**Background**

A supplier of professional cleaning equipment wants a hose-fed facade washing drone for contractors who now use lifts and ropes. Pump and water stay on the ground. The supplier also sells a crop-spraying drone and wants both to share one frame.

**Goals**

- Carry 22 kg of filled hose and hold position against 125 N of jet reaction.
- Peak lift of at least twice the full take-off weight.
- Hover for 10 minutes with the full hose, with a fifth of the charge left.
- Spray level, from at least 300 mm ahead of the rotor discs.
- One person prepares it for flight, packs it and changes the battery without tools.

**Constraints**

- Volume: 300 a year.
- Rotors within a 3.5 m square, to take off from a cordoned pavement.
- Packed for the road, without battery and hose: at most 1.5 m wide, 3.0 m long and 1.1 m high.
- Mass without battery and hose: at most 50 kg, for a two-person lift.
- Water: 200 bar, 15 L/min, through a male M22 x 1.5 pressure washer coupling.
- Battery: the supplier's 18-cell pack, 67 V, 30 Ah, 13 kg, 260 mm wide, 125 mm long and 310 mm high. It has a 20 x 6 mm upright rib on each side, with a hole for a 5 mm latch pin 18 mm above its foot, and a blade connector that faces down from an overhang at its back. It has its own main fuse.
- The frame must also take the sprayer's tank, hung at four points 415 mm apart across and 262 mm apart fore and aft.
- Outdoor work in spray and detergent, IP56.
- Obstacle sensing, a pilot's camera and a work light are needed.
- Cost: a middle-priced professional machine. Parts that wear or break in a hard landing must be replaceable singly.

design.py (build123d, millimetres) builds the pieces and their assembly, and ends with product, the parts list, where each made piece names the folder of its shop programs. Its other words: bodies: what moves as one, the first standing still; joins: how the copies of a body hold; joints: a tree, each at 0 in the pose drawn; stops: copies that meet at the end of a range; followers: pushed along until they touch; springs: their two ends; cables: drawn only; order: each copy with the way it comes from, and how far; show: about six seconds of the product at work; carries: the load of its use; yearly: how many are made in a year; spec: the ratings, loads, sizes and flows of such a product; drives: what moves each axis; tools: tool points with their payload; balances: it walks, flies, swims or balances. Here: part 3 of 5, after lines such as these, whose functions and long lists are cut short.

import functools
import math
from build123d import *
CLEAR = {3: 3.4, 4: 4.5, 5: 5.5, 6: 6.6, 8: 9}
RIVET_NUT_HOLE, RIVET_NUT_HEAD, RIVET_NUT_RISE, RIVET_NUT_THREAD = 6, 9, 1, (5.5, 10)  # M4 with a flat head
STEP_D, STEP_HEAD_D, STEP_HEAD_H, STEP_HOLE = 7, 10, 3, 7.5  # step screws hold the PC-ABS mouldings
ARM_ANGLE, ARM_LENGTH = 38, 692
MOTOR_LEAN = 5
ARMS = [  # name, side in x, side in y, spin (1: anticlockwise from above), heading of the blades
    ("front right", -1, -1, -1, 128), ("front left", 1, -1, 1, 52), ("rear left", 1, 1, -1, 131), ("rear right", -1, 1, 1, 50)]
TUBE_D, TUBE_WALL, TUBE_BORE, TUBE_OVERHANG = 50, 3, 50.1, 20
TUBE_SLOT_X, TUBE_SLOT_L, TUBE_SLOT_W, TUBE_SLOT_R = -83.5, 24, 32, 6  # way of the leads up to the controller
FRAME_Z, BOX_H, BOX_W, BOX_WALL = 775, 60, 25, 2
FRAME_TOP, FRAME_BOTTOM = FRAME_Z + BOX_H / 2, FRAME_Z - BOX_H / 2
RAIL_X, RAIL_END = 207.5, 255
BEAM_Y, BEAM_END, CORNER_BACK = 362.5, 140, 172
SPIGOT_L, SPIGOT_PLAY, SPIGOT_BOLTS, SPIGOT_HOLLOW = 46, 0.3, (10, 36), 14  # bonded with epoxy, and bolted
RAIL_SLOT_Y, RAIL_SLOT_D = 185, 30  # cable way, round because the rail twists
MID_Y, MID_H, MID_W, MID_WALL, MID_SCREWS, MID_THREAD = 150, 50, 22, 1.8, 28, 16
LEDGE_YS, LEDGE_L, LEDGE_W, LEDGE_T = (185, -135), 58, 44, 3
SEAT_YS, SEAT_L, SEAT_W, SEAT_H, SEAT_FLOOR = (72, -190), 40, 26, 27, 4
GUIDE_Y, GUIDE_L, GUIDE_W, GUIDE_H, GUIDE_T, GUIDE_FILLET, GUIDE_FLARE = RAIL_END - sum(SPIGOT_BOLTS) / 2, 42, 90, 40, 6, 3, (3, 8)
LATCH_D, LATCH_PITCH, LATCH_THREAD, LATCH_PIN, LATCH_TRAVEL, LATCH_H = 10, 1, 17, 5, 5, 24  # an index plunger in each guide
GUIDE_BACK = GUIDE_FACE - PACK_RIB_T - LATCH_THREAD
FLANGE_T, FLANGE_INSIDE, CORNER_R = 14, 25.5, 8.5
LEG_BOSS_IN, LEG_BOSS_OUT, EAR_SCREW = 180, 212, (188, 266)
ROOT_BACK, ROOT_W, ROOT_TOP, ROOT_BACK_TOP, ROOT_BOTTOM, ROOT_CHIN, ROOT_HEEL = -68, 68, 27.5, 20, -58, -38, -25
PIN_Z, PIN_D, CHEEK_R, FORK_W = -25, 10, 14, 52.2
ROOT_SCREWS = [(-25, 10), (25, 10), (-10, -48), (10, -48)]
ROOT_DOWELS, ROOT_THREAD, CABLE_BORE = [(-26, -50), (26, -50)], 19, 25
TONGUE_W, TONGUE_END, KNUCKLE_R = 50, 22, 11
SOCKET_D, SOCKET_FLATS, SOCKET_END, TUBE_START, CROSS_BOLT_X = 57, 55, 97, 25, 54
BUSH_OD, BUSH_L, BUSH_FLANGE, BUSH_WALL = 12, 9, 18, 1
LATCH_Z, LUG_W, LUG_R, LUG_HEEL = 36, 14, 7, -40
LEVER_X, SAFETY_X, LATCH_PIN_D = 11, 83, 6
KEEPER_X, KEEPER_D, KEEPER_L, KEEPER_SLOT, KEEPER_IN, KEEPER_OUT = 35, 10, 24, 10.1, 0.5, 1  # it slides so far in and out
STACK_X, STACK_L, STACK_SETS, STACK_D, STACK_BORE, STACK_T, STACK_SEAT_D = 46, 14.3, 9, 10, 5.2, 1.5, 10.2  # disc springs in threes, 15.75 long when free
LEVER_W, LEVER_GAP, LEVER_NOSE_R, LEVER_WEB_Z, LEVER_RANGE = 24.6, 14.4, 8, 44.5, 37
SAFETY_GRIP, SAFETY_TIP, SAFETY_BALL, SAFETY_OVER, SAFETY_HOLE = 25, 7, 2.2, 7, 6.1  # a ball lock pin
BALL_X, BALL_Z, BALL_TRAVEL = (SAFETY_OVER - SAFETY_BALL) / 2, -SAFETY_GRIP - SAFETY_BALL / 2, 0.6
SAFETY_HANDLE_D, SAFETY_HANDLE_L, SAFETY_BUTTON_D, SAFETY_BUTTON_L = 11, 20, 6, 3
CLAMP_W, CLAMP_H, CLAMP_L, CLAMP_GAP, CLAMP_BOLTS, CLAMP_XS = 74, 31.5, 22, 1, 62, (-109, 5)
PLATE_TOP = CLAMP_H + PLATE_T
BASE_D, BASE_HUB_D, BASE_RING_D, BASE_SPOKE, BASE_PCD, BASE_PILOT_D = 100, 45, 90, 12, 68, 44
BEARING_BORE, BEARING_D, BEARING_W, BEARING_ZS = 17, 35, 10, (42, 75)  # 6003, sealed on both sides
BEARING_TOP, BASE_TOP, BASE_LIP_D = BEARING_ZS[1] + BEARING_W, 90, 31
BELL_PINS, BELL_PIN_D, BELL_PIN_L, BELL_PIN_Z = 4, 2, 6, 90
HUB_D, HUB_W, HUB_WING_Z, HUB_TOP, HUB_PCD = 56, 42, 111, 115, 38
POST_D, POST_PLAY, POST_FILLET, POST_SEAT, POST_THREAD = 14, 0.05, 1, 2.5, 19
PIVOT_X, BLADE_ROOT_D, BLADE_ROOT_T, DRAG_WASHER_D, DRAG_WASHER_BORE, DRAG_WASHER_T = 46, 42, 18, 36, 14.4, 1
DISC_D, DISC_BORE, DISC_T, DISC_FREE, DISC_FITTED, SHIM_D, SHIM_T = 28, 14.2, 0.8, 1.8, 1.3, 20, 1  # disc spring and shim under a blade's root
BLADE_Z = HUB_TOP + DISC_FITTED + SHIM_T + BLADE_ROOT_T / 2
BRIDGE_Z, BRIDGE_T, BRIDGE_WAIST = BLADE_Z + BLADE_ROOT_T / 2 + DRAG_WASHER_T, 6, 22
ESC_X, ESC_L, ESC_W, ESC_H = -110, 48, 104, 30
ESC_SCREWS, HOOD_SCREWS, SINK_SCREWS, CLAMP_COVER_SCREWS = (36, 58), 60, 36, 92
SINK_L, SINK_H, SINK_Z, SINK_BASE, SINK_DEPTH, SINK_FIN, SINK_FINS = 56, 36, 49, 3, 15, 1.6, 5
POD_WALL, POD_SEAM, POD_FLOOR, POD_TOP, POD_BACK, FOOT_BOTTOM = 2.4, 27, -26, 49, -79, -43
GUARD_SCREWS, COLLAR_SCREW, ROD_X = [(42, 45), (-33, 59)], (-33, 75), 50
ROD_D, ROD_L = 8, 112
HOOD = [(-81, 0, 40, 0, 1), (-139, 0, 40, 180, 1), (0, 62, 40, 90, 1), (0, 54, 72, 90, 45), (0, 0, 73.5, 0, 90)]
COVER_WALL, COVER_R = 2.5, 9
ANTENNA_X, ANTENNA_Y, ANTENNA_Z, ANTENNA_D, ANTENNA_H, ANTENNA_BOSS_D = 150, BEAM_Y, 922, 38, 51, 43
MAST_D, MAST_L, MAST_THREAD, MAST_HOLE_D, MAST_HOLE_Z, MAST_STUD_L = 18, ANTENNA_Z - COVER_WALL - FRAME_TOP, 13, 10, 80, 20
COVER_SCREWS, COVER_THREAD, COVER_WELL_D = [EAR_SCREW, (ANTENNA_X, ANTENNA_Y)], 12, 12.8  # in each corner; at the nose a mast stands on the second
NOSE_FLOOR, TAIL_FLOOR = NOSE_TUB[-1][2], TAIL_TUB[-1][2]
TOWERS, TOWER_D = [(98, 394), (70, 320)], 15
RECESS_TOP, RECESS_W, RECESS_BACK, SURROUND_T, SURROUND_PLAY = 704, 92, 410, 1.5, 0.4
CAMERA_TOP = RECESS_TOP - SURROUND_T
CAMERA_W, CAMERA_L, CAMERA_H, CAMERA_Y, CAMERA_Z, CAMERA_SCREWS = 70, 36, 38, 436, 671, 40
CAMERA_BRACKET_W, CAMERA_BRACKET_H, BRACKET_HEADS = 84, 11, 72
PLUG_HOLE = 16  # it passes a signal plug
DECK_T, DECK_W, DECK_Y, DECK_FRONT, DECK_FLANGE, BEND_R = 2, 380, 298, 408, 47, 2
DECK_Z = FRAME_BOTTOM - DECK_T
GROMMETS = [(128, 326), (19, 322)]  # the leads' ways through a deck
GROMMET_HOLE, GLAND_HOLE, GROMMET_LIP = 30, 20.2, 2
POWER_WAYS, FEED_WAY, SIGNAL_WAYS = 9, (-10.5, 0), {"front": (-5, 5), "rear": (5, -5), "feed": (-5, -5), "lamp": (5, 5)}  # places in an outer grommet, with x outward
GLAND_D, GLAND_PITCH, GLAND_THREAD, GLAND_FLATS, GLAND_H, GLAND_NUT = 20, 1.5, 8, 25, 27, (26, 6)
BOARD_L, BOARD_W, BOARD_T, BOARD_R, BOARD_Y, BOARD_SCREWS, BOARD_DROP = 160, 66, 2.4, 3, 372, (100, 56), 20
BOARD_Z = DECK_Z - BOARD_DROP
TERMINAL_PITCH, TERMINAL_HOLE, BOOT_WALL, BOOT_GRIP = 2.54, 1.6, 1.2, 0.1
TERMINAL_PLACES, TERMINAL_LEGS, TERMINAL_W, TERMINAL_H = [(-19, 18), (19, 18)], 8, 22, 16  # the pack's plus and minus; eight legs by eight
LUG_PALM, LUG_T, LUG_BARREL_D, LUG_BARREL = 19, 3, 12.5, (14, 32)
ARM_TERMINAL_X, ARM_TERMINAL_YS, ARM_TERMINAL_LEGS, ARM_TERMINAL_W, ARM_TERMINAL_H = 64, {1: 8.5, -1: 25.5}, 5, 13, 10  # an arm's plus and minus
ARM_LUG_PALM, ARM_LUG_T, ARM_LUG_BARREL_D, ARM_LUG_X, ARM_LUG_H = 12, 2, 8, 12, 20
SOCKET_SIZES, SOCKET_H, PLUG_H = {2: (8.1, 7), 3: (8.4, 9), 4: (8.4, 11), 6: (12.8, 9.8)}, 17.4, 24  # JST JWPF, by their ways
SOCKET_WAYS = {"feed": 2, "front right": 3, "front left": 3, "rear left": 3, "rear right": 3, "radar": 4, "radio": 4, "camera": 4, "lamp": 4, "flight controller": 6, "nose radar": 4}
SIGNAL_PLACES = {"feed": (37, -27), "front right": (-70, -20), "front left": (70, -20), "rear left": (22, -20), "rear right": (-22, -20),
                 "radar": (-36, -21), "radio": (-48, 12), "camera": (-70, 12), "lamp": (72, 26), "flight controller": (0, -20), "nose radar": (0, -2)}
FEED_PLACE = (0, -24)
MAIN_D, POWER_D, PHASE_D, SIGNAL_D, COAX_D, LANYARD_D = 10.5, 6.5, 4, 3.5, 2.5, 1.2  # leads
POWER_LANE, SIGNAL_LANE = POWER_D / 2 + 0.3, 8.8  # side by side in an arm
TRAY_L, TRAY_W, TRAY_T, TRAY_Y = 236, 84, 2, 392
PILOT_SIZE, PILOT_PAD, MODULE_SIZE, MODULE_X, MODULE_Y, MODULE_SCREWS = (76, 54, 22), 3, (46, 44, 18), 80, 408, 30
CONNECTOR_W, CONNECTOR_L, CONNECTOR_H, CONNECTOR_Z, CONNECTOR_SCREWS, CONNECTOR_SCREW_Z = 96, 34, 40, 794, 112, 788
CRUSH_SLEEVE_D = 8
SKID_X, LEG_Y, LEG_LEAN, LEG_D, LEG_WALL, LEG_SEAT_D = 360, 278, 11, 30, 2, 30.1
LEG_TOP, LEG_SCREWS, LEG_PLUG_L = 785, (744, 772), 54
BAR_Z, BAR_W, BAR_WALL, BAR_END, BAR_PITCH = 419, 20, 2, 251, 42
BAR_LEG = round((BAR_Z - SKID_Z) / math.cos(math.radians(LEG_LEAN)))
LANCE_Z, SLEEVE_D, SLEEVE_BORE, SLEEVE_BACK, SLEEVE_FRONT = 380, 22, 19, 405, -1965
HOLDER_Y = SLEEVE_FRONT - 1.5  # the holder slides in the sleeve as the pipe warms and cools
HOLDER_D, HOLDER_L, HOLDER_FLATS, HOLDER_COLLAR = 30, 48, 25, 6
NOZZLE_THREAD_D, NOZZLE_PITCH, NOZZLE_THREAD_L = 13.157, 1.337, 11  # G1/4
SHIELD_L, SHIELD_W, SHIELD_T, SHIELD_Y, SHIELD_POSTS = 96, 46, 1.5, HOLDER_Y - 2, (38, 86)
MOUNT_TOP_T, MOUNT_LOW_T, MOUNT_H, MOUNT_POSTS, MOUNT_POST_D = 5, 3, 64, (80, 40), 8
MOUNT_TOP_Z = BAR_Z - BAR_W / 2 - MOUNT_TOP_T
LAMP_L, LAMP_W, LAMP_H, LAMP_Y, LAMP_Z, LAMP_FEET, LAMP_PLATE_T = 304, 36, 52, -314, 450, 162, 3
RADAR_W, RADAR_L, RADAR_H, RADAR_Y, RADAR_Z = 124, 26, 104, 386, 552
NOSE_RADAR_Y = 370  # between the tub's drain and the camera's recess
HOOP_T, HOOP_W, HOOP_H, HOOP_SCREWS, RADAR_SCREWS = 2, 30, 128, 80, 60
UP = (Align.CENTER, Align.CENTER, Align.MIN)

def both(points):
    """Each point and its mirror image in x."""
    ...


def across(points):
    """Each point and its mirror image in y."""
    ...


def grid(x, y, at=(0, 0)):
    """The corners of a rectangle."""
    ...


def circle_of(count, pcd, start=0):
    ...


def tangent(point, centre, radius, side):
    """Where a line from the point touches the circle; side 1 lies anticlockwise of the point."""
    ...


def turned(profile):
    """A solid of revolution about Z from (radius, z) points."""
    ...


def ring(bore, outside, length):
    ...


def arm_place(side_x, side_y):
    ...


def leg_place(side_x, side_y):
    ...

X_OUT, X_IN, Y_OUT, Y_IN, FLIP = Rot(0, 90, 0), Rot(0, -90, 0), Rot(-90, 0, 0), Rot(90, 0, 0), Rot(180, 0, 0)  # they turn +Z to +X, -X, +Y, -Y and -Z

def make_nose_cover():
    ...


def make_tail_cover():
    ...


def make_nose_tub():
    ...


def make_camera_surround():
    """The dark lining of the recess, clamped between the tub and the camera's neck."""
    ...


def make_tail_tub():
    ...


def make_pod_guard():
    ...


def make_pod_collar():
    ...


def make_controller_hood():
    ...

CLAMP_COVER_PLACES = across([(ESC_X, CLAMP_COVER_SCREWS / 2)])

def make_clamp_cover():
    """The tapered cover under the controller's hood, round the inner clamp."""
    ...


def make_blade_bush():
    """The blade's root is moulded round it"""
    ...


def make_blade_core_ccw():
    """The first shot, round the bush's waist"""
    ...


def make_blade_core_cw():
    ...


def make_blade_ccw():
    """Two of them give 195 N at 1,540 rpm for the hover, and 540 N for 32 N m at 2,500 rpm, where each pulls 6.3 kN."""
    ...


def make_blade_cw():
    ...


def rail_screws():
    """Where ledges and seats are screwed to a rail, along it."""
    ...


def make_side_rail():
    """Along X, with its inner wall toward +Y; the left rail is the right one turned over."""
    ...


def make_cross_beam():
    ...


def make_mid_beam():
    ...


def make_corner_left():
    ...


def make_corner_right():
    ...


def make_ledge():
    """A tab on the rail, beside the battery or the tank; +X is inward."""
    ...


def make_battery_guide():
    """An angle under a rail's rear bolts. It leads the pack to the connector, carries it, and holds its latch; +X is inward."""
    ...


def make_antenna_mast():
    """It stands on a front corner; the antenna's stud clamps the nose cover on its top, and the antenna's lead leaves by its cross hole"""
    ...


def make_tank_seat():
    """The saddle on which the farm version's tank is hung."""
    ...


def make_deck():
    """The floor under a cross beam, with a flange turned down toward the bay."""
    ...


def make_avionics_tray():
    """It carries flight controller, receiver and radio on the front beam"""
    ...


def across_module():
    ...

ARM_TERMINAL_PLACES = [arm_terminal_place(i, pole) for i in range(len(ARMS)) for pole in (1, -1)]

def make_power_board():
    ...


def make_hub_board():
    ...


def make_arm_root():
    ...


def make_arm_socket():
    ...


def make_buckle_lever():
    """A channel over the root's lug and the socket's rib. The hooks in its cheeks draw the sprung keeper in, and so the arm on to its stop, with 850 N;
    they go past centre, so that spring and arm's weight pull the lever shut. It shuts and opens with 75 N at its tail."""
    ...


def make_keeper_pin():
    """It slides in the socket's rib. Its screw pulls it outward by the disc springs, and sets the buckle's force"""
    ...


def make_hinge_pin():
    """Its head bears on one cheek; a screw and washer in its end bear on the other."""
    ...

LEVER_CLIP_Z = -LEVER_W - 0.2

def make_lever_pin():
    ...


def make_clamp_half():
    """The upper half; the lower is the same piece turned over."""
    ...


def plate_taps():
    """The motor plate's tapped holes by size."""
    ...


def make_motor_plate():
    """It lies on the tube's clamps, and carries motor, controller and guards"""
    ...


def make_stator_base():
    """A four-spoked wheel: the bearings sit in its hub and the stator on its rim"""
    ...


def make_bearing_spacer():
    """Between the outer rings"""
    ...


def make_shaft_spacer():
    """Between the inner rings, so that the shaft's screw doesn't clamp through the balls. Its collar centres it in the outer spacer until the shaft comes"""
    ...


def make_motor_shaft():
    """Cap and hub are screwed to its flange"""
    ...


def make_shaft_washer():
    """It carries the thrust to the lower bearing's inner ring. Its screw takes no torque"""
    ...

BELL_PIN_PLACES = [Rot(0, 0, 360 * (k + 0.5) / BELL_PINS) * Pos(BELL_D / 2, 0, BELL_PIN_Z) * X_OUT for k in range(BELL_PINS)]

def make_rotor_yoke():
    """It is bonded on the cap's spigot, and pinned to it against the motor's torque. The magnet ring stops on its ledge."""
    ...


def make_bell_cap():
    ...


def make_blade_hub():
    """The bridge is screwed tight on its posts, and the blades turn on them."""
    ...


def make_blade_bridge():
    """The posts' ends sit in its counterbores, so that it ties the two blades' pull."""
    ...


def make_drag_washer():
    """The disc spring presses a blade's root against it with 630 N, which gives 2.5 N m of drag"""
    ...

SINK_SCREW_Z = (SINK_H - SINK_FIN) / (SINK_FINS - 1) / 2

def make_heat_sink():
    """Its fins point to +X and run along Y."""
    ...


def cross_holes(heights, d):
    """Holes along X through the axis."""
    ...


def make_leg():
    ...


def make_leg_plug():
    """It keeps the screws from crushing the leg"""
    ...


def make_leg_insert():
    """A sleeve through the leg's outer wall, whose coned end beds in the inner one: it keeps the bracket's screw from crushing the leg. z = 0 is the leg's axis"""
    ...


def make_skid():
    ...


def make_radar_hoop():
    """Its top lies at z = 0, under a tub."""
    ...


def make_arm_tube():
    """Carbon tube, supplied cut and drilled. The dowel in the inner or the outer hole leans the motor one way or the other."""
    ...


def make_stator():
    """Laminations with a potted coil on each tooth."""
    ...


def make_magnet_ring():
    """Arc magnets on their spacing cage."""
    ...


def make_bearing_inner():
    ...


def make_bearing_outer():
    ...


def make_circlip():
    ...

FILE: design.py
def make_hinge_bush():
    r = BUSH_OD / 2
    return turned([(PIN_D / 2, BUSH_WALL), (BUSH_FLANGE / 2, BUSH_WALL), (BUSH_FLANGE / 2, 0), (r, 0), (r, BUSH_WALL - BUSH_L + 0.6), (r - 0.2, BUSH_WALL - BUSH_L), (PIN_D / 2, BUSH_WALL - BUSH_L)])


def female(d, pitch, places, way, depth):
    """The tapped holes of a bought unit, for its entry in product."""
    return [{"male": False, "d": d, "pitch": pitch, "from": list(p), "to": list(Vector(p) + Vector(way) * depth)} for p in places]


def holes_for(threads):
    return [Solid.make_cylinder(t["d"] / 2, (Vector(t["to"]) - Vector(t["from"])).length, Plane(Vector(t["from"]), z_dir=Vector(t["to"]) - Vector(t["from"]))) for t in threads]


def cased(size, threads=(), radius=3):
    """A unit in a case that stands on z = 0."""
    with BuildPart() as part:
        Box(*size, align=UP)
        fillet(part.edges().filter_by(Axis.Z), radius)
        chamfer(part.edges().group_by(Axis.Z)[-1], radius / 3)
        if threads:
            add(holes_for(threads), mode=Mode.SUBTRACT)
    return part.part


ESC_THREADS = (female(4, 0.7, [(x, y, 0) for x, y in grid(*ESC_SCREWS, (1, 0)) + across([(0, CLAMP_COVER_SCREWS / 2)])], (0, 0, 1), 10)
               + female(3, 0.5, [(0, s * HOOD_SCREWS / 2, ESC_H) for s in (-1, 1)], (0, 0, -1), 8)
               + female(3, 0.5, [(-ESC_L / 2, s * SINK_SCREWS / 2, SINK_Z + SINK_SCREW_Z - PLATE_TOP) for s in (-1, 1)], (1, 0, 0), 8))
MODULE_THREADS = female(3, 0.5, both([(MODULE_SCREWS / 2, 0, 0)]), (0, 0, 1), 8)
BRACKET_HEAD_PLACES = both([(BRACKET_HEADS / 2, CAMERA_L / 2 - 2, CAMERA_TOP - CAMERA_Z - CAMERA_BRACKET_H / 2)])
CAMERA_THREADS = female(4, 0.7, both([(CAMERA_SCREWS / 2, 0, CAMERA_TOP - CAMERA_Z)]), (0, 0, -1), 9) + female(3, 0.5, BRACKET_HEAD_PLACES, (0, -1, 0), 8)
LAMP_FOOT_Z = BAR_Z - BAR_W / 2 - LAMP_Z
LAMP_THREADS = female(5, 0.8, both([(LAMP_FEET / 2, 0, LAMP_FOOT_Z)]), (0, 0, 1), 11)
RADAR_THREADS = [t for s in (-1, 1) for t in female(4, 0.7, [(s * RADAR_W / 2, 0, RADAR_H / 2 + k * RADAR_SCREWS / 2) for k in (-1, 1)], (-s, 0, 0), 9)]


def make_speed_controller():
    return cased((ESC_L, ESC_W, ESC_H), ESC_THREADS)


def make_flight_controller():
    return cased(PILOT_SIZE, radius=6)


def make_damping_pad():
    with BuildPart() as part:
        with BuildSketch():
            RectangleRounded(PILOT_SIZE[0] - 6, PILOT_SIZE[1] - 6, 4)
        extrude(amount=PILOT_PAD)
    return part.part


def make_module():
    return cased(MODULE_SIZE, MODULE_THREADS)


def make_radar():
    return cased((RADAR_W, RADAR_L, RADAR_H), RADAR_THREADS, 6)


def make_navigation_light():
    return cased((46, 104, 6), radius=6)


def make_camera():
    """It looks along +Y, and hangs by its neck, which has a bracket across its front."""
    with BuildPart() as part:
        Box(CAMERA_W, CAMERA_L, CAMERA_H)
        fillet(part.edges().filter_by(Axis.Y), 4)
        Box(CAMERA_SCREWS + 14, 22, CAMERA_TOP - CAMERA_Z, align=UP)
        with Locations((0, BRACKET_HEAD_PLACES[0][1], CAMERA_TOP - CAMERA_Z)):
            Box(CAMERA_BRACKET_W, 10, CAMERA_BRACKET_H, align=(Align.CENTER, Align.MAX, Align.MAX))
        with Locations(Pos(0, CAMERA_L / 2, 0) * Y_OUT):
            add(turned([(0, 1), (5, 1), (6, 3), (9, 3), (9, 0), (0, 0)]))
        add(holes_for(CAMERA_THREADS), mode=Mode.SUBTRACT)
    return part.part


def make_camera_bezel():
    with BuildPart() as part:
        with BuildSketch(Plane.XZ.offset(-CAMERA_L / 2)):
            RectangleRounded(CAMERA_W, CAMERA_H, 4)
            RectangleRounded(CAMERA_W - 7, CAMERA_H - 7, 2, mode=Mode.SUBTRACT)
        extrude(amount=-3)
    return part.part


def make_lamp_housing():
    """It shines along -Y."""
    with BuildPart() as part:
        Box(LAMP_L, LAMP_W, LAMP_H)
        chamfer(part.edges().filter_by(Axis.X).group_by(Axis.Y)[-1], 6)
        with Locations((0, -LAMP_W / 2, 0)):
            Box(LAMP_L - 8, 36, LAMP_H - 10, mode=Mode.SUBTRACT)
        with Locations(both([(LAMP_FEET / 2, 0, LAMP_FOOT_Z)])):
            Cylinder(15, -LAMP_FOOT_Z - LAMP_H / 2 + 1, align=UP)
        add(holes_for(LAMP_THREADS), mode=Mode.SUBTRACT)
    return part.part


def make_lamp_reflector():
    """A flood trough at each end, and twelve spot cups between them."""
    front, depth = -LAMP_W / 2, 18
    with BuildPart() as part:
        with Locations((0, front + depth / 2, 0)):
            Box(LAMP_L - 8, depth, LAMP_H - 10)
        for side in (-1, 1):
            for y, w, h in ((front, 98, LAMP_H - 14), (front + depth - 3, 68, 8)):
                with BuildSketch(Plane.XZ.offset(-y)):
                    with Locations((side * 97, 0)):
                        Rectangle(w, h)
            loft(mode=Mode.SUBTRACT)
        with Locations(Pos(0, front, 0) * Y_IN):
            with GridLocations(21, 13.4, 4, 3):
                add(turned([(0, 0), (6.2, 0), (2, -9), (0, -9)]), mode=Mode.SUBTRACT)
    return part.part


def make_rtk_antenna():
    r = ANTENNA_D / 2
    with BuildPart() as part:
        add(turned([(0, -12), (6, -12), (6, 0), (r, 0), (r - 1, ANTENNA_H), (0, ANTENNA_H)]))
        fillet(part.edges().group_by(Axis.Z)[-1], 3)
    return part.part


def make_rod_antenna():
    """It hangs from z = 0 by an M6 stud."""
    return turned([(0, 9), (3, 9), (3, 0), (ROD_D / 2 + 1.5, 0), (ROD_D / 2 + 1.5, -5), (ROD_D / 2, -8), (ROD_D / 2 - 0.5, 1 - ROD_L), (ROD_D / 2 - 1.5, -ROD_L), (0, -ROD_L)])


CONNECTOR_BACK = BEAM_Y - BOX_W / 2


def make_battery_connector():
    """Its back lies on y = 0, and its blades point up."""
    with BuildPart() as part:
        with Locations((0, -CONNECTOR_L / 2, 0)):
            Box(CONNECTOR_W, CONNECTOR_L, CONNECTOR_H)
        chamfer(part.edges().group_by(Axis.Z)[-1].group_by(Axis.Y)[0], 4)
        with Locations((0, -3, CONNECTOR_SCREW_Z - CONNECTOR_Z)):
            Box(CONNECTOR_SCREWS + 16, 6, 24)
        with Locations([Pos(x, 0, CONNECTOR_SCREW_Z - CONNECTOR_Z) * Y_OUT for x in (-CONNECTOR_SCREWS / 2, CONNECTOR_SCREWS / 2)]):
            Cylinder(CLEAR[5] / 2, 20, mode=Mode.SUBTRACT)
        with Locations((0, -CONNECTOR_L / 2, CONNECTOR_H / 2)):
            Box(66, 18, 24, mode=Mode.SUBTRACT)
    return part.part


def make_connector_blades():
    with BuildPart() as part:
        with Locations((0, -CONNECTOR_L / 2, CONNECTOR_H / 2)):
            with Locations((0, 0, -5)):
                Box(66.04, 18.04, 14)
            with GridLocations(8, 0, 8, 1):
                Box(1.5, 16, 12, align=UP)
    return part.part


TERMINAL_THREADS = female(10, 1.5, [(0, 0, TERMINAL_H)], (0, 0, -1), 15.5)
ARM_TERMINAL_THREADS = female(6, 1, [(0, 0, ARM_TERMINAL_H)], (0, 0, -1), 9.5)


def make_power_terminal():
    return cased((TERMINAL_W, TERMINAL_W, TERMINAL_H), TERMINAL_THREADS, 0.9)


def make_arm_terminal():
    return cased((ARM_TERMINAL_W, ARM_TERMINAL_W, ARM_TERMINAL_H), ARM_TERMINAL_THREADS, 0.9)


def make_cable_lug():
    """Its barrel points to -Y."""
    start, end = LUG_BARREL
    with BuildPart() as part:
        with BuildSketch():
            SlotCenterPoint((0, -start / 4), (0, 0), LUG_PALM)
            Circle(10.5 / 2, mode=Mode.SUBTRACT)
        extrude(amount=LUG_T)
        with Locations(Pos(0, -start, LUG_BARREL_D / 2) * Y_IN):
            Cylinder(LUG_BARREL_D / 2, end - start, align=UP)
    return part.part


def make_arm_lug():
    """Its barrel stands up on its +X end. It passes all the bores of an arm's way."""
    with BuildPart() as part:
        with BuildSketch():
            Circle(ARM_LUG_PALM / 2)
            Rectangle(ARM_LUG_X, ARM_LUG_BARREL_D - 1, align=(Align.MIN, Align.CENTER))
            Circle(6.4 / 2, mode=Mode.SUBTRACT)
        extrude(amount=ARM_LUG_T)
        with Locations((ARM_LUG_X, 0)):
            Cylinder(ARM_LUG_BARREL_D / 2, ARM_LUG_H, align=UP)
    return part.part


def make_terminal_boot():
    """Stretched over a terminal, its screw and its lug's barrel, down to the board"""
    with BuildPart() as part:
        for wall, mode in ((BOOT_WALL, Mode.ADD), (0, Mode.SUBTRACT)):
            side = TERMINAL_W - 2 * BOOT_GRIP + 2 * wall
            Box(side, side, TERMINAL_H + LUG_T + 7 + wall, align=UP, mode=mode)
            Box(LUG_PALM + 0.4 + 2 * wall, LUG_BARREL[1] + wall, TERMINAL_H + LUG_BARREL_D + 0.2 + wall, align=(Align.CENTER, Align.MAX, Align.MIN), mode=mode)
        with Locations((0, -LUG_BARREL[1], TERMINAL_H + LUG_BARREL_D / 2)):
            Cylinder(MAIN_D / 2, 10, rotation=(90, 0, 0), mode=Mode.SUBTRACT)
    return part.part


def make_arm_boot():
    """It slides along an arm's lead, and is stretched over terminal, screw and lug, down to the board"""
    with BuildPart() as part:
        for wall, mode in ((BOOT_WALL, Mode.ADD), (0, Mode.SUBTRACT)):
            with BuildSketch():
                side = ARM_TERMINAL_W - 2 * BOOT_GRIP + 2 * wall
                Rectangle(side, side)
                SlotCenterPoint((ARM_LUG_X / 2, 0), (ARM_LUG_X, 0), ARM_LUG_BARREL_D + 0.2 + 2 * wall)
            extrude(amount=ARM_TERMINAL_H + ARM_LUG_H + 0.2 + wall, mode=mode)
        with Locations((ARM_LUG_X, 0)):
            Hole(POWER_D / 2)
    return part.part


def make_cable_gland():
    """It stands on its sealing ring, with its thread pointing down; body, seal and dome nut are drawn as one"""
    r, dome = GLAND_D / 2, 0.48 * GLAND_FLATS
    with BuildPart() as part:
        add(turned([(0, -GLAND_THREAD), (r - 0.7, -GLAND_THREAD), (r, 0.7 - GLAND_THREAD), (r, 0), (dome, 0), (dome, GLAND_H - 5), (dome - 4, GLAND_H), (0, GLAND_H)]))
        add([hexagon(GLAND_FLATS, 1, 6.5), hexagon(GLAND_FLATS, 7.5, 17)])
        Hole(MAIN_D / 2)
    return part.part


def sealed_socket(ways):
    """JST JWPF: sealed, keyed and latched. Socket and plug are drawn as one"""
    w, length = SOCKET_SIZES[ways]
    with BuildPart() as part:
        Box(w, length, SOCKET_H, align=UP)
        Box(w - 1.6, length - 1.6, PLUG_H, align=UP)
    return part.part


def grommet(hole, panel, leads=((0, 0, SIGNAL_D),)):
    """A sealing insert that closes a hole round its leads, given by x, y and diameter. Slits, which are not drawn, let it on past plugs and lugs"""
    r, lip = hole / 2, hole / 2 + GROMMET_LIP
    with BuildPart() as part:
        add(turned([(0, -GROMMET_LIP), (lip, -GROMMET_LIP), (lip, 0), (r, 0), (r, panel), (lip, panel), (lip, panel + GROMMET_LIP), (0, panel + GROMMET_LIP)]))
        for x, y, d in leads:
            with Locations((x, y)):
                Hole(d / 2)
    return part.part


def signal_grommet(side, *ways):
    """An outer grommet of the front deck, on that side of the aircraft."""
    return grommet(GROMMET_HOLE, DECK_T, [(side * SIGNAL_WAYS[name][0], -SIGNAL_WAYS[name][1], SIGNAL_D) for name in ways])


def make_power_grommet():
    """An outer grommet of the rear deck, for two arms' leads and a thin one; +X is outward."""
    return grommet(GROMMET_HOLE, DECK_T, [(*place, POWER_D) for place in grid(POWER_WAYS, POWER_WAYS)] + [(*FEED_WAY, SIGNAL_D)])


def make_tube_grommet():
    """Edge strip round the slot in an arm's tube, whose axis is X"""
    bore, strip, bands = TUBE_D - 2 * TUBE_WALL, 1.2, []
    for inside, outside, lip in ((bore - 2 * strip, bore, GROMMET_LIP), (bore, TUBE_D, 0), (TUBE_D, TUBE_D + 2 * strip, GROMMET_LIP)):
        with BuildPart() as band:
            with BuildSketch():
                RectangleRounded(TUBE_SLOT_L + 2 * lip, TUBE_SLOT_W + 2 * lip, TUBE_SLOT_R + lip)
                RectangleRounded(TUBE_SLOT_L - 2 * strip, TUBE_SLOT_W - 2 * strip, TUBE_SLOT_R - strip, mode=Mode.SUBTRACT)
            extrude(amount=TUBE_D)
            add(Pos(-TUBE_D / 2, 0, 0) * X_OUT * ring(inside, outside, TUBE_D), mode=Mode.INTERSECT)
        bands.append(band.part)
    with BuildPart() as part:
        add(bands)
    return part.part


def make_slot_grommet():
    """Edge strip round a rail's cable hole; the wall stands on z = 0"""
    with BuildPart() as part:
        for z, high, lip in ((-1.5, 1.5, GROMMET_LIP), (0, BOX_WALL, 0), (BOX_WALL, 1.5, GROMMET_LIP)):
            with BuildSketch(Plane.XY.offset(z)):
                Circle(RAIL_SLOT_D / 2 + lip)
                Circle(RAIL_SLOT_D / 2 - 1.5, mode=Mode.SUBTRACT)
            extrude(amount=high)
    return part.part


def make_lead_bush():
    """It grips an arm's leads in the corner's flange, so that folding pulls on their slack and not on their terminals"""
    with BuildPart() as part:
        r = CABLE_BORE / 2 + 0.9
        add(turned([(0, 2), (r + 1.5, 2), (r + 1.5, 0), (r, 0), (r, 2 - FLANGE_T), (0, 2 - FLANGE_T)]))
        with BuildSketch():
            SlotCenterToCenter(2 * POWER_LANE, POWER_D, rotation=90)
            SlotCenterToCenter(2 * SIGNAL_LANE, SIGNAL_D, rotation=90)
        extrude(amount=FLANGE_T, both=True, mode=Mode.SUBTRACT)
    return part.part


def make_nozzle():
    """A flat-fan jet with a G1/4 stem."""
    r = NOZZLE_THREAD_D / 2
    with BuildPart() as part:
        with BuildSketch():
            RegularPolygon(17 / 2, 6, major_radius=False)
        extrude(amount=7)
        add(turned([(0, -NOZZLE_THREAD_L), (r, -NOZZLE_THREAD_L), (r, 0), (6, 0), (6, 10), (0, 10)]))
        add(turned([(0, -NOZZLE_THREAD_L), (4, -NOZZLE_THREAD_L), (4, 3), (0.7, 7), (0.7, 10), (0, 10)]), mode=Mode.SUBTRACT)
        with Locations((0, 0, 10)):
            Box(14, 1.6, 3, mode=Mode.SUBTRACT)
    return part.part


def make_safety_pin():
    """A ball lock pin, through the shut lever and the socket's rib. Its two balls sink into it while its button is pressed; the button is drawn as one with the handle"""
    r, handle, button, end = LATCH_PIN_D / 2, SAFETY_HANDLE_D / 2, SAFETY_BUTTON_D / 2, -SAFETY_GRIP - SAFETY_TIP
    top = SAFETY_HANDLE_L + SAFETY_BUTTON_L
    waist = [(handle, 2), (handle - 1.5, 5), (handle - 1.5, SAFETY_HANDLE_L - 6), (handle, SAFETY_HANDLE_L - 3)]
    with BuildPart() as part:
        add(turned([(0, end), (r - 0.9, end), (r, end + 0.9), (r, 0), (handle, 0), *waist, (handle, SAFETY_HANDLE_L), (button, SAFETY_HANDLE_L), (button, top), (0, top)]))
        add(cross_holes([BALL_Z], SAFETY_BALL + 0.06), mode=Mode.SUBTRACT)
    return part.part


def make_pin_ball():
    with BuildPart() as part:
        Sphere(SAFETY_BALL / 2)
    return part.part


def make_keeper_spring():
    """Nine sets of three disc springs, each set against the next, as fitted; the stack is drawn as one"""
    inner, outer, pitch = STACK_BORE / 2, STACK_D / 2, STACK_L / STACK_SETS
    rise, rim = pitch - STACK_T, 0.2
    gaps = [[(r, k * pitch - rise), (r + way * (outer - inner - rim), k * pitch), (r, k * pitch + rise)] for k, (r, way) in zip(range(1, STACK_SETS), [(outer, -1), (inner, 1)] * STACK_SETS)]
    outside, inside = [p for gap in gaps[0::2] for p in gap], [p for gap in gaps[1::2] for p in gap]
    return turned([(inner, rise), (outer, 0), *outside, (outer, STACK_L - rise), (inner, STACK_L), *inside[::-1]])


def make_drag_spring():
    """A disc spring, as it is when free: the shim presses it half a millimetre down"""
    return turned([(DISC_D / 2, 0), (DISC_D / 2, DISC_T), (DISC_BORE / 2, DISC_FREE), (DISC_BORE / 2, DISC_FREE - DISC_T)])


def make_latch_body():
    """An index plunger; its hexagon stands on z = 0."""
    with BuildPart() as part:
        add(turned([(0, -LATCH_THREAD), (LATCH_D / 2 - 0.6, -LATCH_THREAD), (LATCH_D / 2, 0.6 - LATCH_THREAD), (LATCH_D / 2, 0), (0, 0)]))
        add(hexagon(13, 0, 6))
        Hole(LATCH_PIN / 2 + 0.03)
    return part.part


def make_latch_plunger():
    """Its pin springs into a hole in the pack's rib. Its knob draws it back, and a quarter turn holds it there while the pack is lifted."""
    r, tip = LATCH_PIN / 2, -LATCH_THREAD - LATCH_TRAVEL
    with BuildPart() as part:
        add(turned([(0, tip), (r - 0.4, tip), (r, tip + 0.4), (r, 6.3), (6.5, 6.3), (6.5, 13), (10.5, 18), (10.5, 22), (6, 26.3), (0, 26.3)]))
        fillet([e for e in part.edges().filter_by(GeomType.CIRCLE) if e.arc_center.Z > 12], 3)
    return part.part


def make_cable_tie():
    """Round a leg and the lamp's lead, with its head toward -X."""
    lead = (-LEG_D / 2 - SIGNAL_D / 2 - 0.3, 0)
    with BuildPart() as part:
        with BuildSketch():
            for band, mode in ((1.2, Mode.ADD), (0, Mode.SUBTRACT)):
                r, apex = LEG_D / 2 + band, (lead[0] - 2.6 - 1.4 * band, 0)
                Circle(r, mode=mode)
                Polygon((0, 0), tangent(apex, (0, 0), r, -1), apex, tangent(apex, (0, 0), r, 1), align=None, mode=mode)
            with Locations((apex[0] - 0.2, 0)):
                Rectangle(7, 6, align=(Align.MAX, Align.CENTER))
        extrude(amount=4.8)
    return part.part

# ---------------------------------------------------------------- standard parts
def hexagon(flats, z0, z1):
    with BuildPart() as part:
        with BuildSketch(Plane.XY.offset(z0)):
            RegularPolygon(flats / 2, 6, major_radius=False)
        extrude(amount=z1 - z0)
    return part.part


@functools.cache
def screw(name):
    """ISO 4762 cap screws and ISO 7380 button screws, by their names."""
    kind, size = name.split()
    d, length = map(float, size.lstrip("M").split("x"))
    if kind == "ISO4762":
        head, high, key = {3: 5.5, 4: 7, 5: 8.5, 6: 10, 8: 13}[d] / 2, d, {3: 2.5, 4: 3, 5: 4, 6: 5, 8: 6}[d]
        crown = [(head, 0.9 * high), (0.9 * head, high)]
    else:
        head, high, key = {3: 5.7, 4: 7.6, 5: 9.5, 6: 10.5, 8: 14, 10: 17.5}[d] / 2, 0.55 * d, {3: 2, 4: 2.5, 5: 3, 6: 4, 8: 5, 10: 6}[d]
        crown = [(head, 0.15 * high), (0.8 * head, 0.65 * high), (0.62 * key, high)]
    with BuildPart() as part:
        add(turned([(0, -length), (0.42 * d, -length), (d / 2, 0.1 * d - length), (d / 2, 0), (head, 0), *crown, (0, high)]))
        add(hexagon(key, 0.45 * high, high), mode=Mode.SUBTRACT)
    return part.part


def step_screw(d, step, length):
    """Its step goes through a moulding and seats on metal, so that the plastic takes none of the preload."""
    r, shoulder, head, end = d / 2, STEP_D / 2, STEP_HEAD_D / 2, -step - length
    with BuildPart() as part:
        add(turned([(0, end), (0.42 * d, end), (r, end + 0.1 * d), (r, -step), (shoulder, -step), (shoulder, 0), (head, 0), (head, STEP_HEAD_H - 0.5), (head - 0.5, STEP_HEAD_H), (0, STEP_HEAD_H)]))
        add(hexagon(3, 0.5, STEP_HEAD_H), mode=Mode.SUBTRACT)
    return part.part


def make_mast_stud():
    """ISO 4026; it hangs from z = 0."""
    with BuildPart() as part:
        add(turned([(0, -MAST_STUD_L), (1.75, -MAST_STUD_L), (2.5, 0.75 - MAST_STUD_L), (2.5, 0), (0, 0)]))
        add(hexagon(2.5, -3, 0), mode=Mode.SUBTRACT)
    return part.part


@functools.cache
def nut(d, flats, high, collar=0.0):
    """A nut; with a collar, an ISO 10511 lock nut."""
    with BuildPart() as part:
        add(hexagon(flats, 0, high))
        if collar:
            Cylinder(0.46 * flats, high + collar, align=UP)
        Hole(d / 2)
    return part.part


@functools.cache
def dowel(d, length):
    r, lead = d / 2, d / 10
    return turned([(0, 0), (r - lead, 0), (r, lead), (r, length - lead), (r - lead, length), (0, length)])


def make_e_clip():
    with BuildPart() as part:
        with BuildSketch():
            Circle(5.5)
            Circle(2.5, mode=Mode.SUBTRACT)
            Rectangle(4.1, 6, align=(Align.CENTER, Align.MAX), mode=Mode.SUBTRACT)
        extrude(amount=0.7)
    return part.part


def make_rivet_nut():
    """Swollen into its hole; the collar that folds behind the wall is not drawn"""
    r, (neck, end) = RIVET_NUT_HOLE / 2, RIVET_NUT_THREAD
    return turned([(2.35, RIVET_NUT_RISE), (RIVET_NUT_HEAD / 2, RIVET_NUT_RISE), (RIVET_NUT_HEAD / 2, 0), (r, 0), (r, 0.4 - end), (r - 0.4, -end), (2, -end), (2, -neck), (2.35, -neck)])


def make_bell_pin():
    with BuildPart() as part:
        add(ring(BELL_PIN_D - 0.8, BELL_PIN_D, BELL_PIN_L))
        Box(0.24, BELL_PIN_D, BELL_PIN_L, align=(Align.CENTER, Align.MAX, Align.MIN), mode=Mode.SUBTRACT)
    return part.part


def make_clinch_nut():
    return turned([(2, -0.9), (2.7, -0.9), (2.7, 0), (3.95, 0), (3.95, 2), (2, 2)])


# ---------------------------------------------------------------- assembly
SCREWS = {  # those without a lock nut are set with medium thread locker; the keeper's screw, which is adjusted, has a nylon patch
    "Rail bolt": "ISO4762 M6x70", "Guide bolt": "ISO4762 M6x75", "Beam bolt": "ISO4762 M6x75", "Mid beam screw": "ISO4762 M6x16", "Rail screw": "ISO7380 M4x16", "Root screw": "ISO4762 M8x30",
    "Hinge screw": "ISO7380 M6x12", "Keeper screw": "ISO4762 M5x30", "Tube bolt": "ISO4762 M5x65", "Clamp bolt": "ISO4762 M5x70", "Base screw": "ISO4762 M6x20", "Shaft screw": "ISO7380 M8x16",
    "Hub screw": "ISO4762 M6x20", "Blade screw": "ISO7380 M8x20", "Controller screw": "ISO4762 M4x16", "Hood screw": "ISO7380 M3x10", "Sink screw": "ISO4762 M3x8",
    "Guard screw": "ISO7380 M4x10", "Collar screw": "ISO7380 M4x10", "Leg screw": "ISO7380 M6x40", "Bracket screw": "ISO7380 M6x40", "Tee bolt": "ISO7380 M5x40",
    "Skid bolt": "ISO7380 M5x50", "Bar bolt": "ISO7380 M5x35", "Hanger bolt": "ISO7380 M6x35", "Hanger screw": "ISO7380 M4x12", "Jaw bolt": "ISO4762 M5x60", "Post screw": "ISO7380 M4x12",
    "Shield screw": "ISO7380 M3x8", "Lamp screw": "ISO7380 M5x12", "Hoop bolt": "ISO7380 M4x12", "Radar screw": "ISO7380 M4x10", "Camera bracket screw": "ISO7380 M3x6",
    "Connector bolt": "ISO4762 M5x40", "Board screw": "ISO7380 M3x8", "Module screw": "ISO7380 M3x8", "Terminal screw": "ISO7380 M10x16", "Arm terminal screw": "ISO4762 M6x10"}
STEP_SCREWS = {  # thread, step and thread's length; they have a nylon patch, as thread locker cracks PC-ABS
    "Cover screw": (5, COVER_WALL, 8), "Tub screw": (4, COVER_WALL, 6), "Camera screw": (4, COVER_WALL + SURROUND_T, 6)}

# Frames, each list in the order of ARMS
HALF_TURN = Rot(0, 0, 180)
arms = [arm_place(x, y) for _, x, y, *_ in ARMS]
pods = [arm * Pos(ARM_LENGTH, 0, 0) * Rot(spin * MOTOR_LEAN, 0, 0) for arm, (*_, spin, _) in zip(arms, ARMS)]
rotor_turns = [round(heading - math.degrees(math.atan2(*tuple(Plane(arm).x_dir)[1::-1]))) for arm, (*_, heading) in zip(arms, ARMS)]
rotors = [pod * Rot(0, 0, turn) for pod, turn in zip(pods, rotor_turns)]
pivots = [rotor * Rot(0, 0, turn) * Pos(PIVOT_X, 0, 0) for rotor in rotors for turn in (0, 180)]
safety_pins = [arm * Pos(SAFETY_X, -LEVER_W / 2, LATCH_Z) * Y_IN for arm in arms]
pin_balls = [pin * Rot(0, 0, turn) * Pos(BALL_X, 0, BALL_Z) for pin in safety_pins for turn in (0, 180)]
legs = [leg_place(x, y) for _, x, y, *_ in ARMS]
brackets = [Pos(0, y * LEG_Y, BAR_Z) * Rot(0, 0, 90 - 90 * x) for _, x, y, *_ in ARMS]
nose, tail = HALF_TURN, Location()
ends = [nose, tail]
boards = [end * Pos(0, BOARD_Y, BOARD_Z) * Rot(0, 180, 0) for end in ends]  # they hang under the decks, parts down
hub_top, power_top = (board * Pos(0, 0, BOARD_T) for board in boards)
tray = nose * Pos(0, 0, FRAME_TOP + TRAY_T)
inlet, holder = Pos(0, SLEEVE_BACK, LANCE_Z) * Y_OUT, Pos(0, HOLDER_Y, LANCE_Z) * Y_IN
shields = [Pos(0, SHIELD_Y, LANCE_Z) * Rot(0, turn, 0) * Pos(0, 0, HOLDER_FLATS / 2) for turn in (0, 180)]
lamp, camera = Pos(0, LAMP_Y, LAMP_Z), nose * Pos(0, CAMERA_Y, CAMERA_Z)
hoops = [Pos(0, -NOSE_RADAR_Y, NOSE_FLOOR), Pos(0, RADAR_Y, TAIL_FLOOR)]  # in the order of the ends
connector = Pos(0, CONNECTOR_BACK, CONNECTOR_Z)
guides = [Pos(side * RAIL_X, GUIDE_Y, FRAME_TOP) * Rot(0, 0, 90 + 90 * side) for side in (-1, 1)]
latches = [guide * Pos(GUIDE_BACK, 0, LATCH_H) * X_IN for guide in guides]
arm_terminals = [power_top * Pos(x, y) * Rot(0, 0, 0 if x > 0 else 180) for x, y in ARM_TERMINAL_PLACES]  # the lugs' barrels stand outward
rail_bolts = [(side * RAIL_X, end * (RAIL_END - s)) for end in (-1, 1) for side in (-1, 1) for s in SPIGOT_BOLTS]
beam_bolts = both([(BEAM_END - s, BEAM_Y) for s in SPIGOT_BOLTS])
SEAT_Z = FRAME_TOP + RIVET_NUT_RISE
MOUNT_LOW_Z = MOUNT_TOP_Z - MOUNT_H - MOUNT_LOW_T
TIE_Z, LIGHT_X, SEAL_T = 488, -30, 2


def each(frames, *places):
    """Every place in every frame."""
    return [frame * place for frame in frames for place in places]


def level(points, z, turn=Location()):
    return [Pos(x, y, z) * turn for x, y in points]


def copies(shape, places):
    """The shape at each place; a screw is given by its name."""
    if isinstance(shape, str):
        shape = screw(SCREWS[shape]) if shape in SCREWS else step_screw(*STEP_SCREWS[shape])
    return [place * shape for place in places]


def hub_sockets(ways):
    """The places of the hub board's sockets of that size."""
    return [hub_top * Pos(*place) for name, place in SIGNAL_PLACES.items() if SOCKET_WAYS[name] == ways]


if __name__ == "__main__":
    m4_nut, m5_nut, m6_nut = nut(4, 7, 3.2, 1.8), nut(5, 8, 4.7, 1.5), nut(6, 10, 5.2, 1.8)
    assembly = Compound(children=[
        *copies(make_side_rail(), [Pos(-RAIL_X, 0, FRAME_Z) * Rot(0, 0, 90) * FLIP, Pos(RAIL_X, 0, FRAME_Z) * Rot(0, 0, 90)]),  # Side rail
        *copies(make_cross_beam(), each(ends, Pos(0, BEAM_Y, FRAME_Z))),  # Cross beam
        Pos(0, MID_Y, FRAME_Z) * make_mid_beam(),  # Mid beam-1
        *copies(make_corner_left(), ends),  # Corner left
        *copies(make_corner_right(), ends),  # Corner right
        *copies("Rail bolt", level(rail_bolts[:4], FRAME_TOP)),  # Rail bolt
        *copies("Guide bolt", level(rail_bolts[4:], FRAME_TOP + GUIDE_T)),  # Guide bolt
        *copies(make_battery_guide(), guides),  # Battery guide
        *copies(make_latch_body(), latches),  # Latch body
        *copies(make_latch_plunger(), latches),  # Latch plunger
        *copies(m6_nut, level(rail_bolts, FRAME_BOTTOM, FLIP)),  # Rail nut
        *copies("Beam bolt", [end * Pos(x, y, FRAME_TOP + TRAY_T * (end is nose and abs(x) < TRAY_L / 2)) for end in ends for x, y in beam_bolts]),  # Beam bolt
        *copies(m6_nut, each(ends, *level(beam_bolts, DECK_Z, FLIP))),  # Beam nut
        *copies("Mid beam screw", [Pos(side * (RAIL_X - BOX_W / 2 + BOX_WALL), MID_Y, FRAME_Z + k * MID_SCREWS / 2) * Rot(0, 90 * side, 0) for side in (-1, 1) for k in (-1, 1)]),  # Mid beam screw
        *copies(make_slot_grommet(), [Pos(side * (RAIL_X - BOX_W / 2), y * RAIL_SLOT_Y, FRAME_Z) * Rot(0, 90 * side, 90) for side in (-1, 1) for y in (-1, 1)]),  # Slot grommet
        *copies(make_rivet_nut(), level([(side * RAIL_X, y) for side in (-1, 1) for y in rail_screws()], FRAME_TOP)),  # Rivet nut
        *copies(make_ledge(), [Pos(side * RAIL_X, y, SEAT_Z) * Rot(0, 0, 90 + 90 * side) for side in (-1, 1) for y in LEDGE_YS]),  # Ledge
        *copies(make_tank_seat(), level([(side * RAIL_X, y) for side in (-1, 1) for y in SEAT_YS], SEAT_Z)),  # Tank seat
        *copies("Rail screw", [Pos(side * RAIL_X, y, SEAT_Z + (LEDGE_T if k < 4 else SEAT_FLOOR)) for side in (-1, 1) for k, y in enumerate(rail_screws())]),  # Rail screw
        *copies(make_deck(), ends),  # Deck
        *copies(make_clinch_nut(), each(ends, *level(both(TOWERS), FRAME_BOTTOM))),  # Clinch nut
        *copies(make_power_grommet(), [Pos(x, y, DECK_Z) * Rot(0, 0, 180 * (x < 0)) for x, y in both(GROMMETS[:1])]),  # Power grommet
        Pos(-GROMMETS[0][0], -GROMMETS[0][1], DECK_Z) * signal_grommet(-1, "front", "rear", "feed"),  # Right grommet-1
        Pos(GROMMETS[0][0], -GROMMETS[0][1], DECK_Z) * signal_grommet(1, *SIGNAL_WAYS),  # Left grommet-1
        *copies(grommet(GLAND_HOLE, DECK_T), each([nose], *level(both(GROMMETS[1:]), DECK_Z))),  # Grommet
        *copies(make_cable_gland(), level(both(GROMMETS[1:]), FRAME_BOTTOM)),  # Cable gland
        *copies(nut(GLAND_D, *GLAND_NUT), level(both(GROMMETS[1:]), DECK_Z, FLIP)),  # Gland nut
        boards[0] * make_hub_board(),  # Hub board-1
        boards[1] * make_power_board(),  # Power board-1
        *copies(nut(3, 5.5, BOARD_DROP), each(ends, *level(grid(*BOARD_SCREWS, (0, BOARD_Y)), BOARD_Z))),  # Board standoff
        *copies("Board screw", each(ends, *level(grid(*BOARD_SCREWS, (0, BOARD_Y)), FRAME_BOTTOM), *level(grid(*BOARD_SCREWS, (0, BOARD_Y)), BOARD_Z - BOARD_T, FLIP))),  # Board screw
        *copies(make_arm_terminal(), arm_terminals),  # Arm terminal
        *copies(make_arm_lug(), each(arm_terminals, Pos(0, 0, ARM_TERMINAL_H))),  # Arm lug
        *copies("Arm terminal screw", each(arm_terminals, Pos(0, 0, ARM_TERMINAL_H + ARM_LUG_T))),  # Arm terminal screw
        *copies(make_arm_boot(), arm_terminals),  # Arm boot
        *copies(make_power_terminal(), each([power_top], *level(TERMINAL_PLACES, 0))),  # Power terminal
        *copies(make_cable_lug(), each([power_top], *level(TERMINAL_PLACES, TERMINAL_H))),  # Cable lug
        *copies("Terminal screw", each([power_top], *level(TERMINAL_PLACES, TERMINAL_H + LUG_T))),  # Terminal screw
        *copies(make_terminal_boot(), each([power_top], *level(TERMINAL_PLACES, 0))),  # Terminal boot
        *copies(sealed_socket(2), hub_sockets(2) + [power_top * Pos(*FEED_PLACE)]),  # Feed socket
        *copies(sealed_socket(3), hub_sockets(3)),  # CAN socket
        *copies(sealed_socket(4), hub_sockets(4)),  # Signal socket
        *copies(sealed_socket(6), hub_sockets(6)),  # Pilot socket
        connector * make_battery_connector(),  # Battery connector-1
        connector * make_connector_blades(),  # Connector blades-1
        *copies("Connector bolt", level(both([(CONNECTOR_SCREWS / 2, CONNECTOR_BACK - 6)]), CONNECTOR_SCREW_Z, Y_IN)),  # Connector bolt
        *copies(ring(5.3, CRUSH_SLEEVE_D, BOX_W), level(both([(CONNECTOR_SCREWS / 2, CONNECTOR_BACK + BOX_WALL)]), CONNECTOR_SCREW_Z, Y_OUT)),  # Crush sleeve
        *copies(m5_nut, level(both([(CONNECTOR_SCREWS / 2, CONNECTOR_BACK + BOX_WALL + BOX_W)]), CONNECTOR_SCREW_Z, Y_OUT)),  # Connector nut
        nose * Pos(0, 0, FRAME_TOP) * make_avionics_tray(),  # Avionics tray-1
        tray * Pos(0, TRAY_Y, 0) * make_damping_pad(),  # Damping pad-1
        tray * Pos(0, TRAY_Y, PILOT_PAD) * make_flight_controller(),  # Flight controller-1
        tray * Pos(-MODULE_X, MODULE_Y, 0) * make_module(),  # RTK receiver-1
        tray * Pos(MODULE_X, MODULE_Y, 0) * make_module(),  # Radio-1
        *copies("Module screw", each([tray], *level(across_module(), -TRAY_T, FLIP))),  # Module screw
        nose * make_nose_cover(),  # Nose cover-1
        nose * make_nose_tub(),  # Nose tub-1
        tail * make_tail_cover(),  # Tail cover-1
        tail * make_tail_tub(),  # Tail tub-1
        *copies("Cover screw", each([nose], *level(both([EAR_SCREW]), FRAME_TOP + COVER_WALL)) + level(both(COVER_SCREWS), FRAME_TOP + COVER_WALL)),  # Cover screw
        *copies("Tub screw", each(ends, *level(both(TOWERS), DECK_Z - COVER_WALL, FLIP))),  # Tub screw
        *copies(make_rtk_antenna(), each([nose], *level(both([(ANTENNA_X, ANTENNA_Y)]), ANTENNA_Z))),  # RTK antenna
        *copies(make_antenna_mast(), each([nose], *level(both([(ANTENNA_X, ANTENNA_Y)]), FRAME_TOP))),  # Antenna mast
        *copies(make_mast_stud(), each([nose], *level(both([(ANTENNA_X, ANTENNA_Y)]), FRAME_TOP + MAST_STUD_L / 2))),  # Mast stud
        nose * make_camera_surround(),  # Camera surround-1
        camera * make_camera(),  # Camera-1
        camera * make_camera_bezel(),  # Camera bezel-1
        *copies("Camera bracket screw", each([camera], *[Pos(*place) * Y_OUT for place in BRACKET_HEAD_PLACES])),  # Camera bracket screw
        *copies("Camera screw", each([nose], *level(both([(CAMERA_SCREWS / 2, CAMERA_Y)]), RECESS_TOP + COVER_WALL))),  # Camera screw
        *copies(make_radar_hoop(), hoops),  # Radar hoop
        *copies(make_radar(), each(hoops, Pos(0, 0, RADAR_Z - TAIL_FLOOR - RADAR_H / 2))),  # Radar
        *copies(grommet(PLUG_HOLE, HOOP_T + COVER_WALL), each(hoops, Pos(0, 0, -HOOP_T))),  # Radar grommet
        *copies("Hoop bolt", each(hoops, *level(both([(HOOP_SCREWS / 2, 0)]), COVER_WALL))),  # Hoop bolt
        *copies(m4_nut, each(hoops, *level(both([(HOOP_SCREWS / 2, 0)]), -HOOP_T, FLIP))),  # Hoop nut
        *copies("Radar screw", each(hoops, *[Pos(side * (RADAR_W / 2 + HOOP_T), 0, RADAR_Z - TAIL_FLOOR + k * RADAR_SCREWS / 2) * Rot(0, 90 * side, 0) for side in (-1, 1) for k in (-1, 1)])),  # Radar screw

        *copies(make_arm_root(), arms),  # Arm root
        *copies("Root screw", each(arms, *[Pos(ROOT_BACK - FLANGE_T, y, z) * X_IN for y, z in ROOT_SCREWS])),  # Root screw
        *copies(dowel(6, 16), each(arms, *[Pos(ROOT_BACK - 8, y, z) * X_OUT for y, z in ROOT_DOWELS])),  # Root dowel
        *copies(make_lead_bush(), each(arms, Pos(ROOT_BACK - FLANGE_T, 0, 0) * X_IN)),  # Lead bush
        *copies(make_hinge_pin(), each(arms, Pos(0, -ROOT_W / 2, PIN_Z) * Y_IN)),  # Hinge pin
        *copies(ring(6.4, 18, 1.6), each(arms, Pos(0, ROOT_W / 2, PIN_Z) * Y_OUT)),  # Hinge washer
        *copies("Hinge screw", each(arms, Pos(0, ROOT_W / 2 + 1.6, PIN_Z) * Y_OUT)),  # Hinge screw
        *copies(make_buckle_lever(), arms),  # Buckle lever
        *copies(make_lever_pin(), each(arms, Pos(LEVER_X, -LEVER_W / 2, LATCH_Z) * Y_IN)),  # Lever pin
        *copies(make_e_clip(), each(arms, Pos(LEVER_X, -LEVER_W / 2, LATCH_Z) * Y_IN * Pos(0, 0, LEVER_CLIP_Z - 0.72))),  # Lever clip
        *copies(make_safety_pin(), safety_pins),  # Safety pin
        *copies(make_pin_ball(), pin_balls),  # Pin ball
        *copies(make_arm_socket(), arms),  # Arm socket
        *copies(make_hinge_bush(), each(arms, Pos(0, -TONGUE_W / 2, PIN_Z) * Y_IN, Pos(0, TONGUE_W / 2, PIN_Z) * Y_OUT)),  # Hinge bush
        *copies(make_keeper_pin(), each(arms, Pos(KEEPER_X, 0, LATCH_Z) * Y_OUT)),  # Keeper pin
        *copies(make_keeper_spring(), each(arms, Pos(STACK_X, 0, LATCH_Z) * X_OUT)),  # Keeper spring
        *copies("Keeper screw", each(arms, Pos(STACK_X + STACK_L, 0, LATCH_Z) * X_OUT)),  # Keeper screw
        *copies(make_arm_tube(), arms),  # Arm tube
        *copies(make_tube_grommet(), each(arms, Pos(ARM_LENGTH + TUBE_SLOT_X, 0, 0))),  # Tube grommet
        *copies("Tube bolt", each(arms, Pos(CROSS_BOLT_X, -SOCKET_FLATS / 2, 0) * Y_IN)),  # Tube bolt
        *copies(m5_nut, each(arms, Pos(CROSS_BOLT_X, SOCKET_FLATS / 2, 0) * Y_OUT)),  # Tube nut

        *copies(make_clamp_half(), each(pods, *[Pos(x, 0, 0) * turn for turn in (Location(), FLIP) for x in CLAMP_XS])),  # Clamp half
        *copies(dowel(4, 8), [pod * Pos(CLAMP_XS[spin > 0], 0, CLAMP_H - 8.5) for pod, (*_, spin, _) in zip(pods, ARMS)]),  # Lean dowel
        *copies("Clamp bolt", each(pods, *level(plate_taps()[5], -CLAMP_H, FLIP))),  # Clamp bolt
        *copies(make_motor_plate(), each(pods, Pos(0, 0, CLAMP_H))),  # Motor plate
        *copies(make_stator_base(), each(pods, Rot(0, 0, 45))),  # Stator base
        *copies("Base screw", each(pods, *level(circle_of(4, BASE_PCD, 45), CLAMP_H, FLIP))),  # Base screw
        *copies(make_stator(), pods),  # Stator
        *copies(make_bearing_outer(), each(pods, *[Pos(0, 0, z) for z in BEARING_ZS])),  # Bearing outer ring
        *copies(make_bearing_spacer(), each(pods, Pos(0, 0, BEARING_ZS[0] + BEARING_W))),  # Bearing spacer
        *copies(make_circlip(), each(pods, Pos(0, 0, BEARING_TOP))),  # Bearing circlip
        *copies(make_speed_controller(), each(pods, Pos(ESC_X, 0, PLATE_TOP))),  # Speed controller
        *copies("Controller screw", each(pods, *level(grid(*ESC_SCREWS, (ESC_X + 1, 0)), CLAMP_H, FLIP))),  # Controller screw
        *copies(make_heat_sink(), each(pods, Pos(ESC_X - ESC_L / 2, 0, SINK_Z) * HALF_TURN)),  # Heat sink
        *copies("Sink screw", each(pods, *level(across([(ESC_X - ESC_L / 2 - SINK_BASE, SINK_SCREWS / 2)]), SINK_Z + SINK_SCREW_Z, X_IN))),  # Sink screw
        *copies(make_controller_hood(), pods),  # Controller hood
        *copies("Hood screw", each(pods, *level(across([(ESC_X, HOOD_SCREWS / 2)]), HOOD[-1][2]))),  # Hood screw
        *copies(make_pod_guard(), pods),  # Pod guard
        *copies(make_clamp_cover(), pods),  # Clamp cover
        *copies("Guard screw", each(pods, *level(across(GUARD_SCREWS), CLAMP_H - POD_WALL, FLIP), *level(CLAMP_COVER_PLACES, PLATE_TOP - POD_WALL, FLIP))),  # Guard screw
        *copies(make_pod_collar(), pods),  # Pod collar
        *copies("Collar screw", each(pods, *level(across([COLLAR_SCREW]), PLATE_TOP + POD_WALL))),  # Collar screw
        *copies(make_navigation_light(), each(pods, Pos(LIGHT_X, 0, POD_FLOOR) * FLIP)),  # Navigation light
        *copies(make_rod_antenna(), each(pods[:2], Pos(ROD_X, 0, FOOT_BOTTOM))),  # Rod antenna
        *copies(nut(6, 10, 3), each(pods[:2], Pos(ROD_X, 0, FOOT_BOTTOM + POD_WALL))),  # Rod nut

        *copies(make_bearing_inner(), each(rotors, *[Pos(0, 0, z) for z in BEARING_ZS])),  # Bearing inner ring
        *copies(make_shaft_spacer(), each(rotors, Pos(0, 0, BEARING_ZS[0] + BEARING_W))),  # Shaft spacer
        *copies(make_motor_shaft(), rotors),  # Motor shaft
        *copies(make_shaft_washer(), each(rotors, Pos(0, 0, BEARING_ZS[0] - 3))),  # Shaft washer
        *copies("Shaft screw", each(rotors, Pos(0, 0, BEARING_ZS[0] - 3) * FLIP)),  # Shaft screw
        *copies(make_rotor_yoke(), rotors),  # Rotor yoke
        *copies(make_magnet_ring(), rotors),  # Magnet ring
        *copies(make_bell_cap(), rotors),  # Bell cap
        *copies(make_bell_pin(), each(rotors, *[place * Pos(0, 0, -BELL_PIN_L) for place in BELL_PIN_PLACES])),  # Bell pin
        *copies(make_blade_hub(), rotors),  # Blade hub
        *copies("Hub screw", each(rotors, *level(circle_of(4, HUB_PCD, 45), HUB_WING_Z))),  # Hub screw
        *copies(make_drag_spring(), each(pivots, Pos(0, 0, HUB_TOP))),  # Drag spring
        *copies(ring(POST_D, SHIM_D, SHIM_T), each(pivots, Pos(0, 0, HUB_TOP + DISC_FITTED))),  # Drag shim
        *copies(make_drag_washer(), each(pivots, Pos(0, 0, BRIDGE_Z - DRAG_WASHER_T))),  # Drag washer
        *copies(make_blade_bush(), each(pivots, Pos(0, 0, BLADE_Z))),  # Blade bush
        *copies(make_blade_core_cw(), each(pivots[0:2] + pivots[4:6], Pos(0, 0, BLADE_Z))),  # Blade core CW
        *copies(make_blade_core_ccw(), each(pivots[2:4] + pivots[6:8], Pos(0, 0, BLADE_Z))),  # Blade core CCW
        *copies(make_blade_cw(), each(pivots[0:2] + pivots[4:6], Pos(0, 0, BLADE_Z))),  # Blade CW
        *copies(make_blade_ccw(), each(pivots[2:4] + pivots[6:8], Pos(0, 0, BLADE_Z))),  # Blade CCW
        *copies(make_blade_bridge(), each(rotors, Pos(0, 0, BRIDGE_Z))),  # Blade bridge
        *copies("Blade screw", each(pivots, Pos(0, 0, BRIDGE_Z + BRIDGE_T))),  # Blade screw

        *copies(make_leg(), legs),  # Leg
        *copies(make_leg_plug(), legs),  # Leg plug
        *copies(make_leg_insert(), each(legs, Pos(0, 0, BAR_LEG) * X_OUT)),  # Leg insert
        *copies("Leg screw", each(legs, *[Pos(LEG_D / 2, 0, z) * X_OUT for z in LEG_SCREWS])),  # Leg screw
        *copies(make_skid(), [leg_place(side, 0) * Y_OUT for side in (-1, 1)]),  # Skid
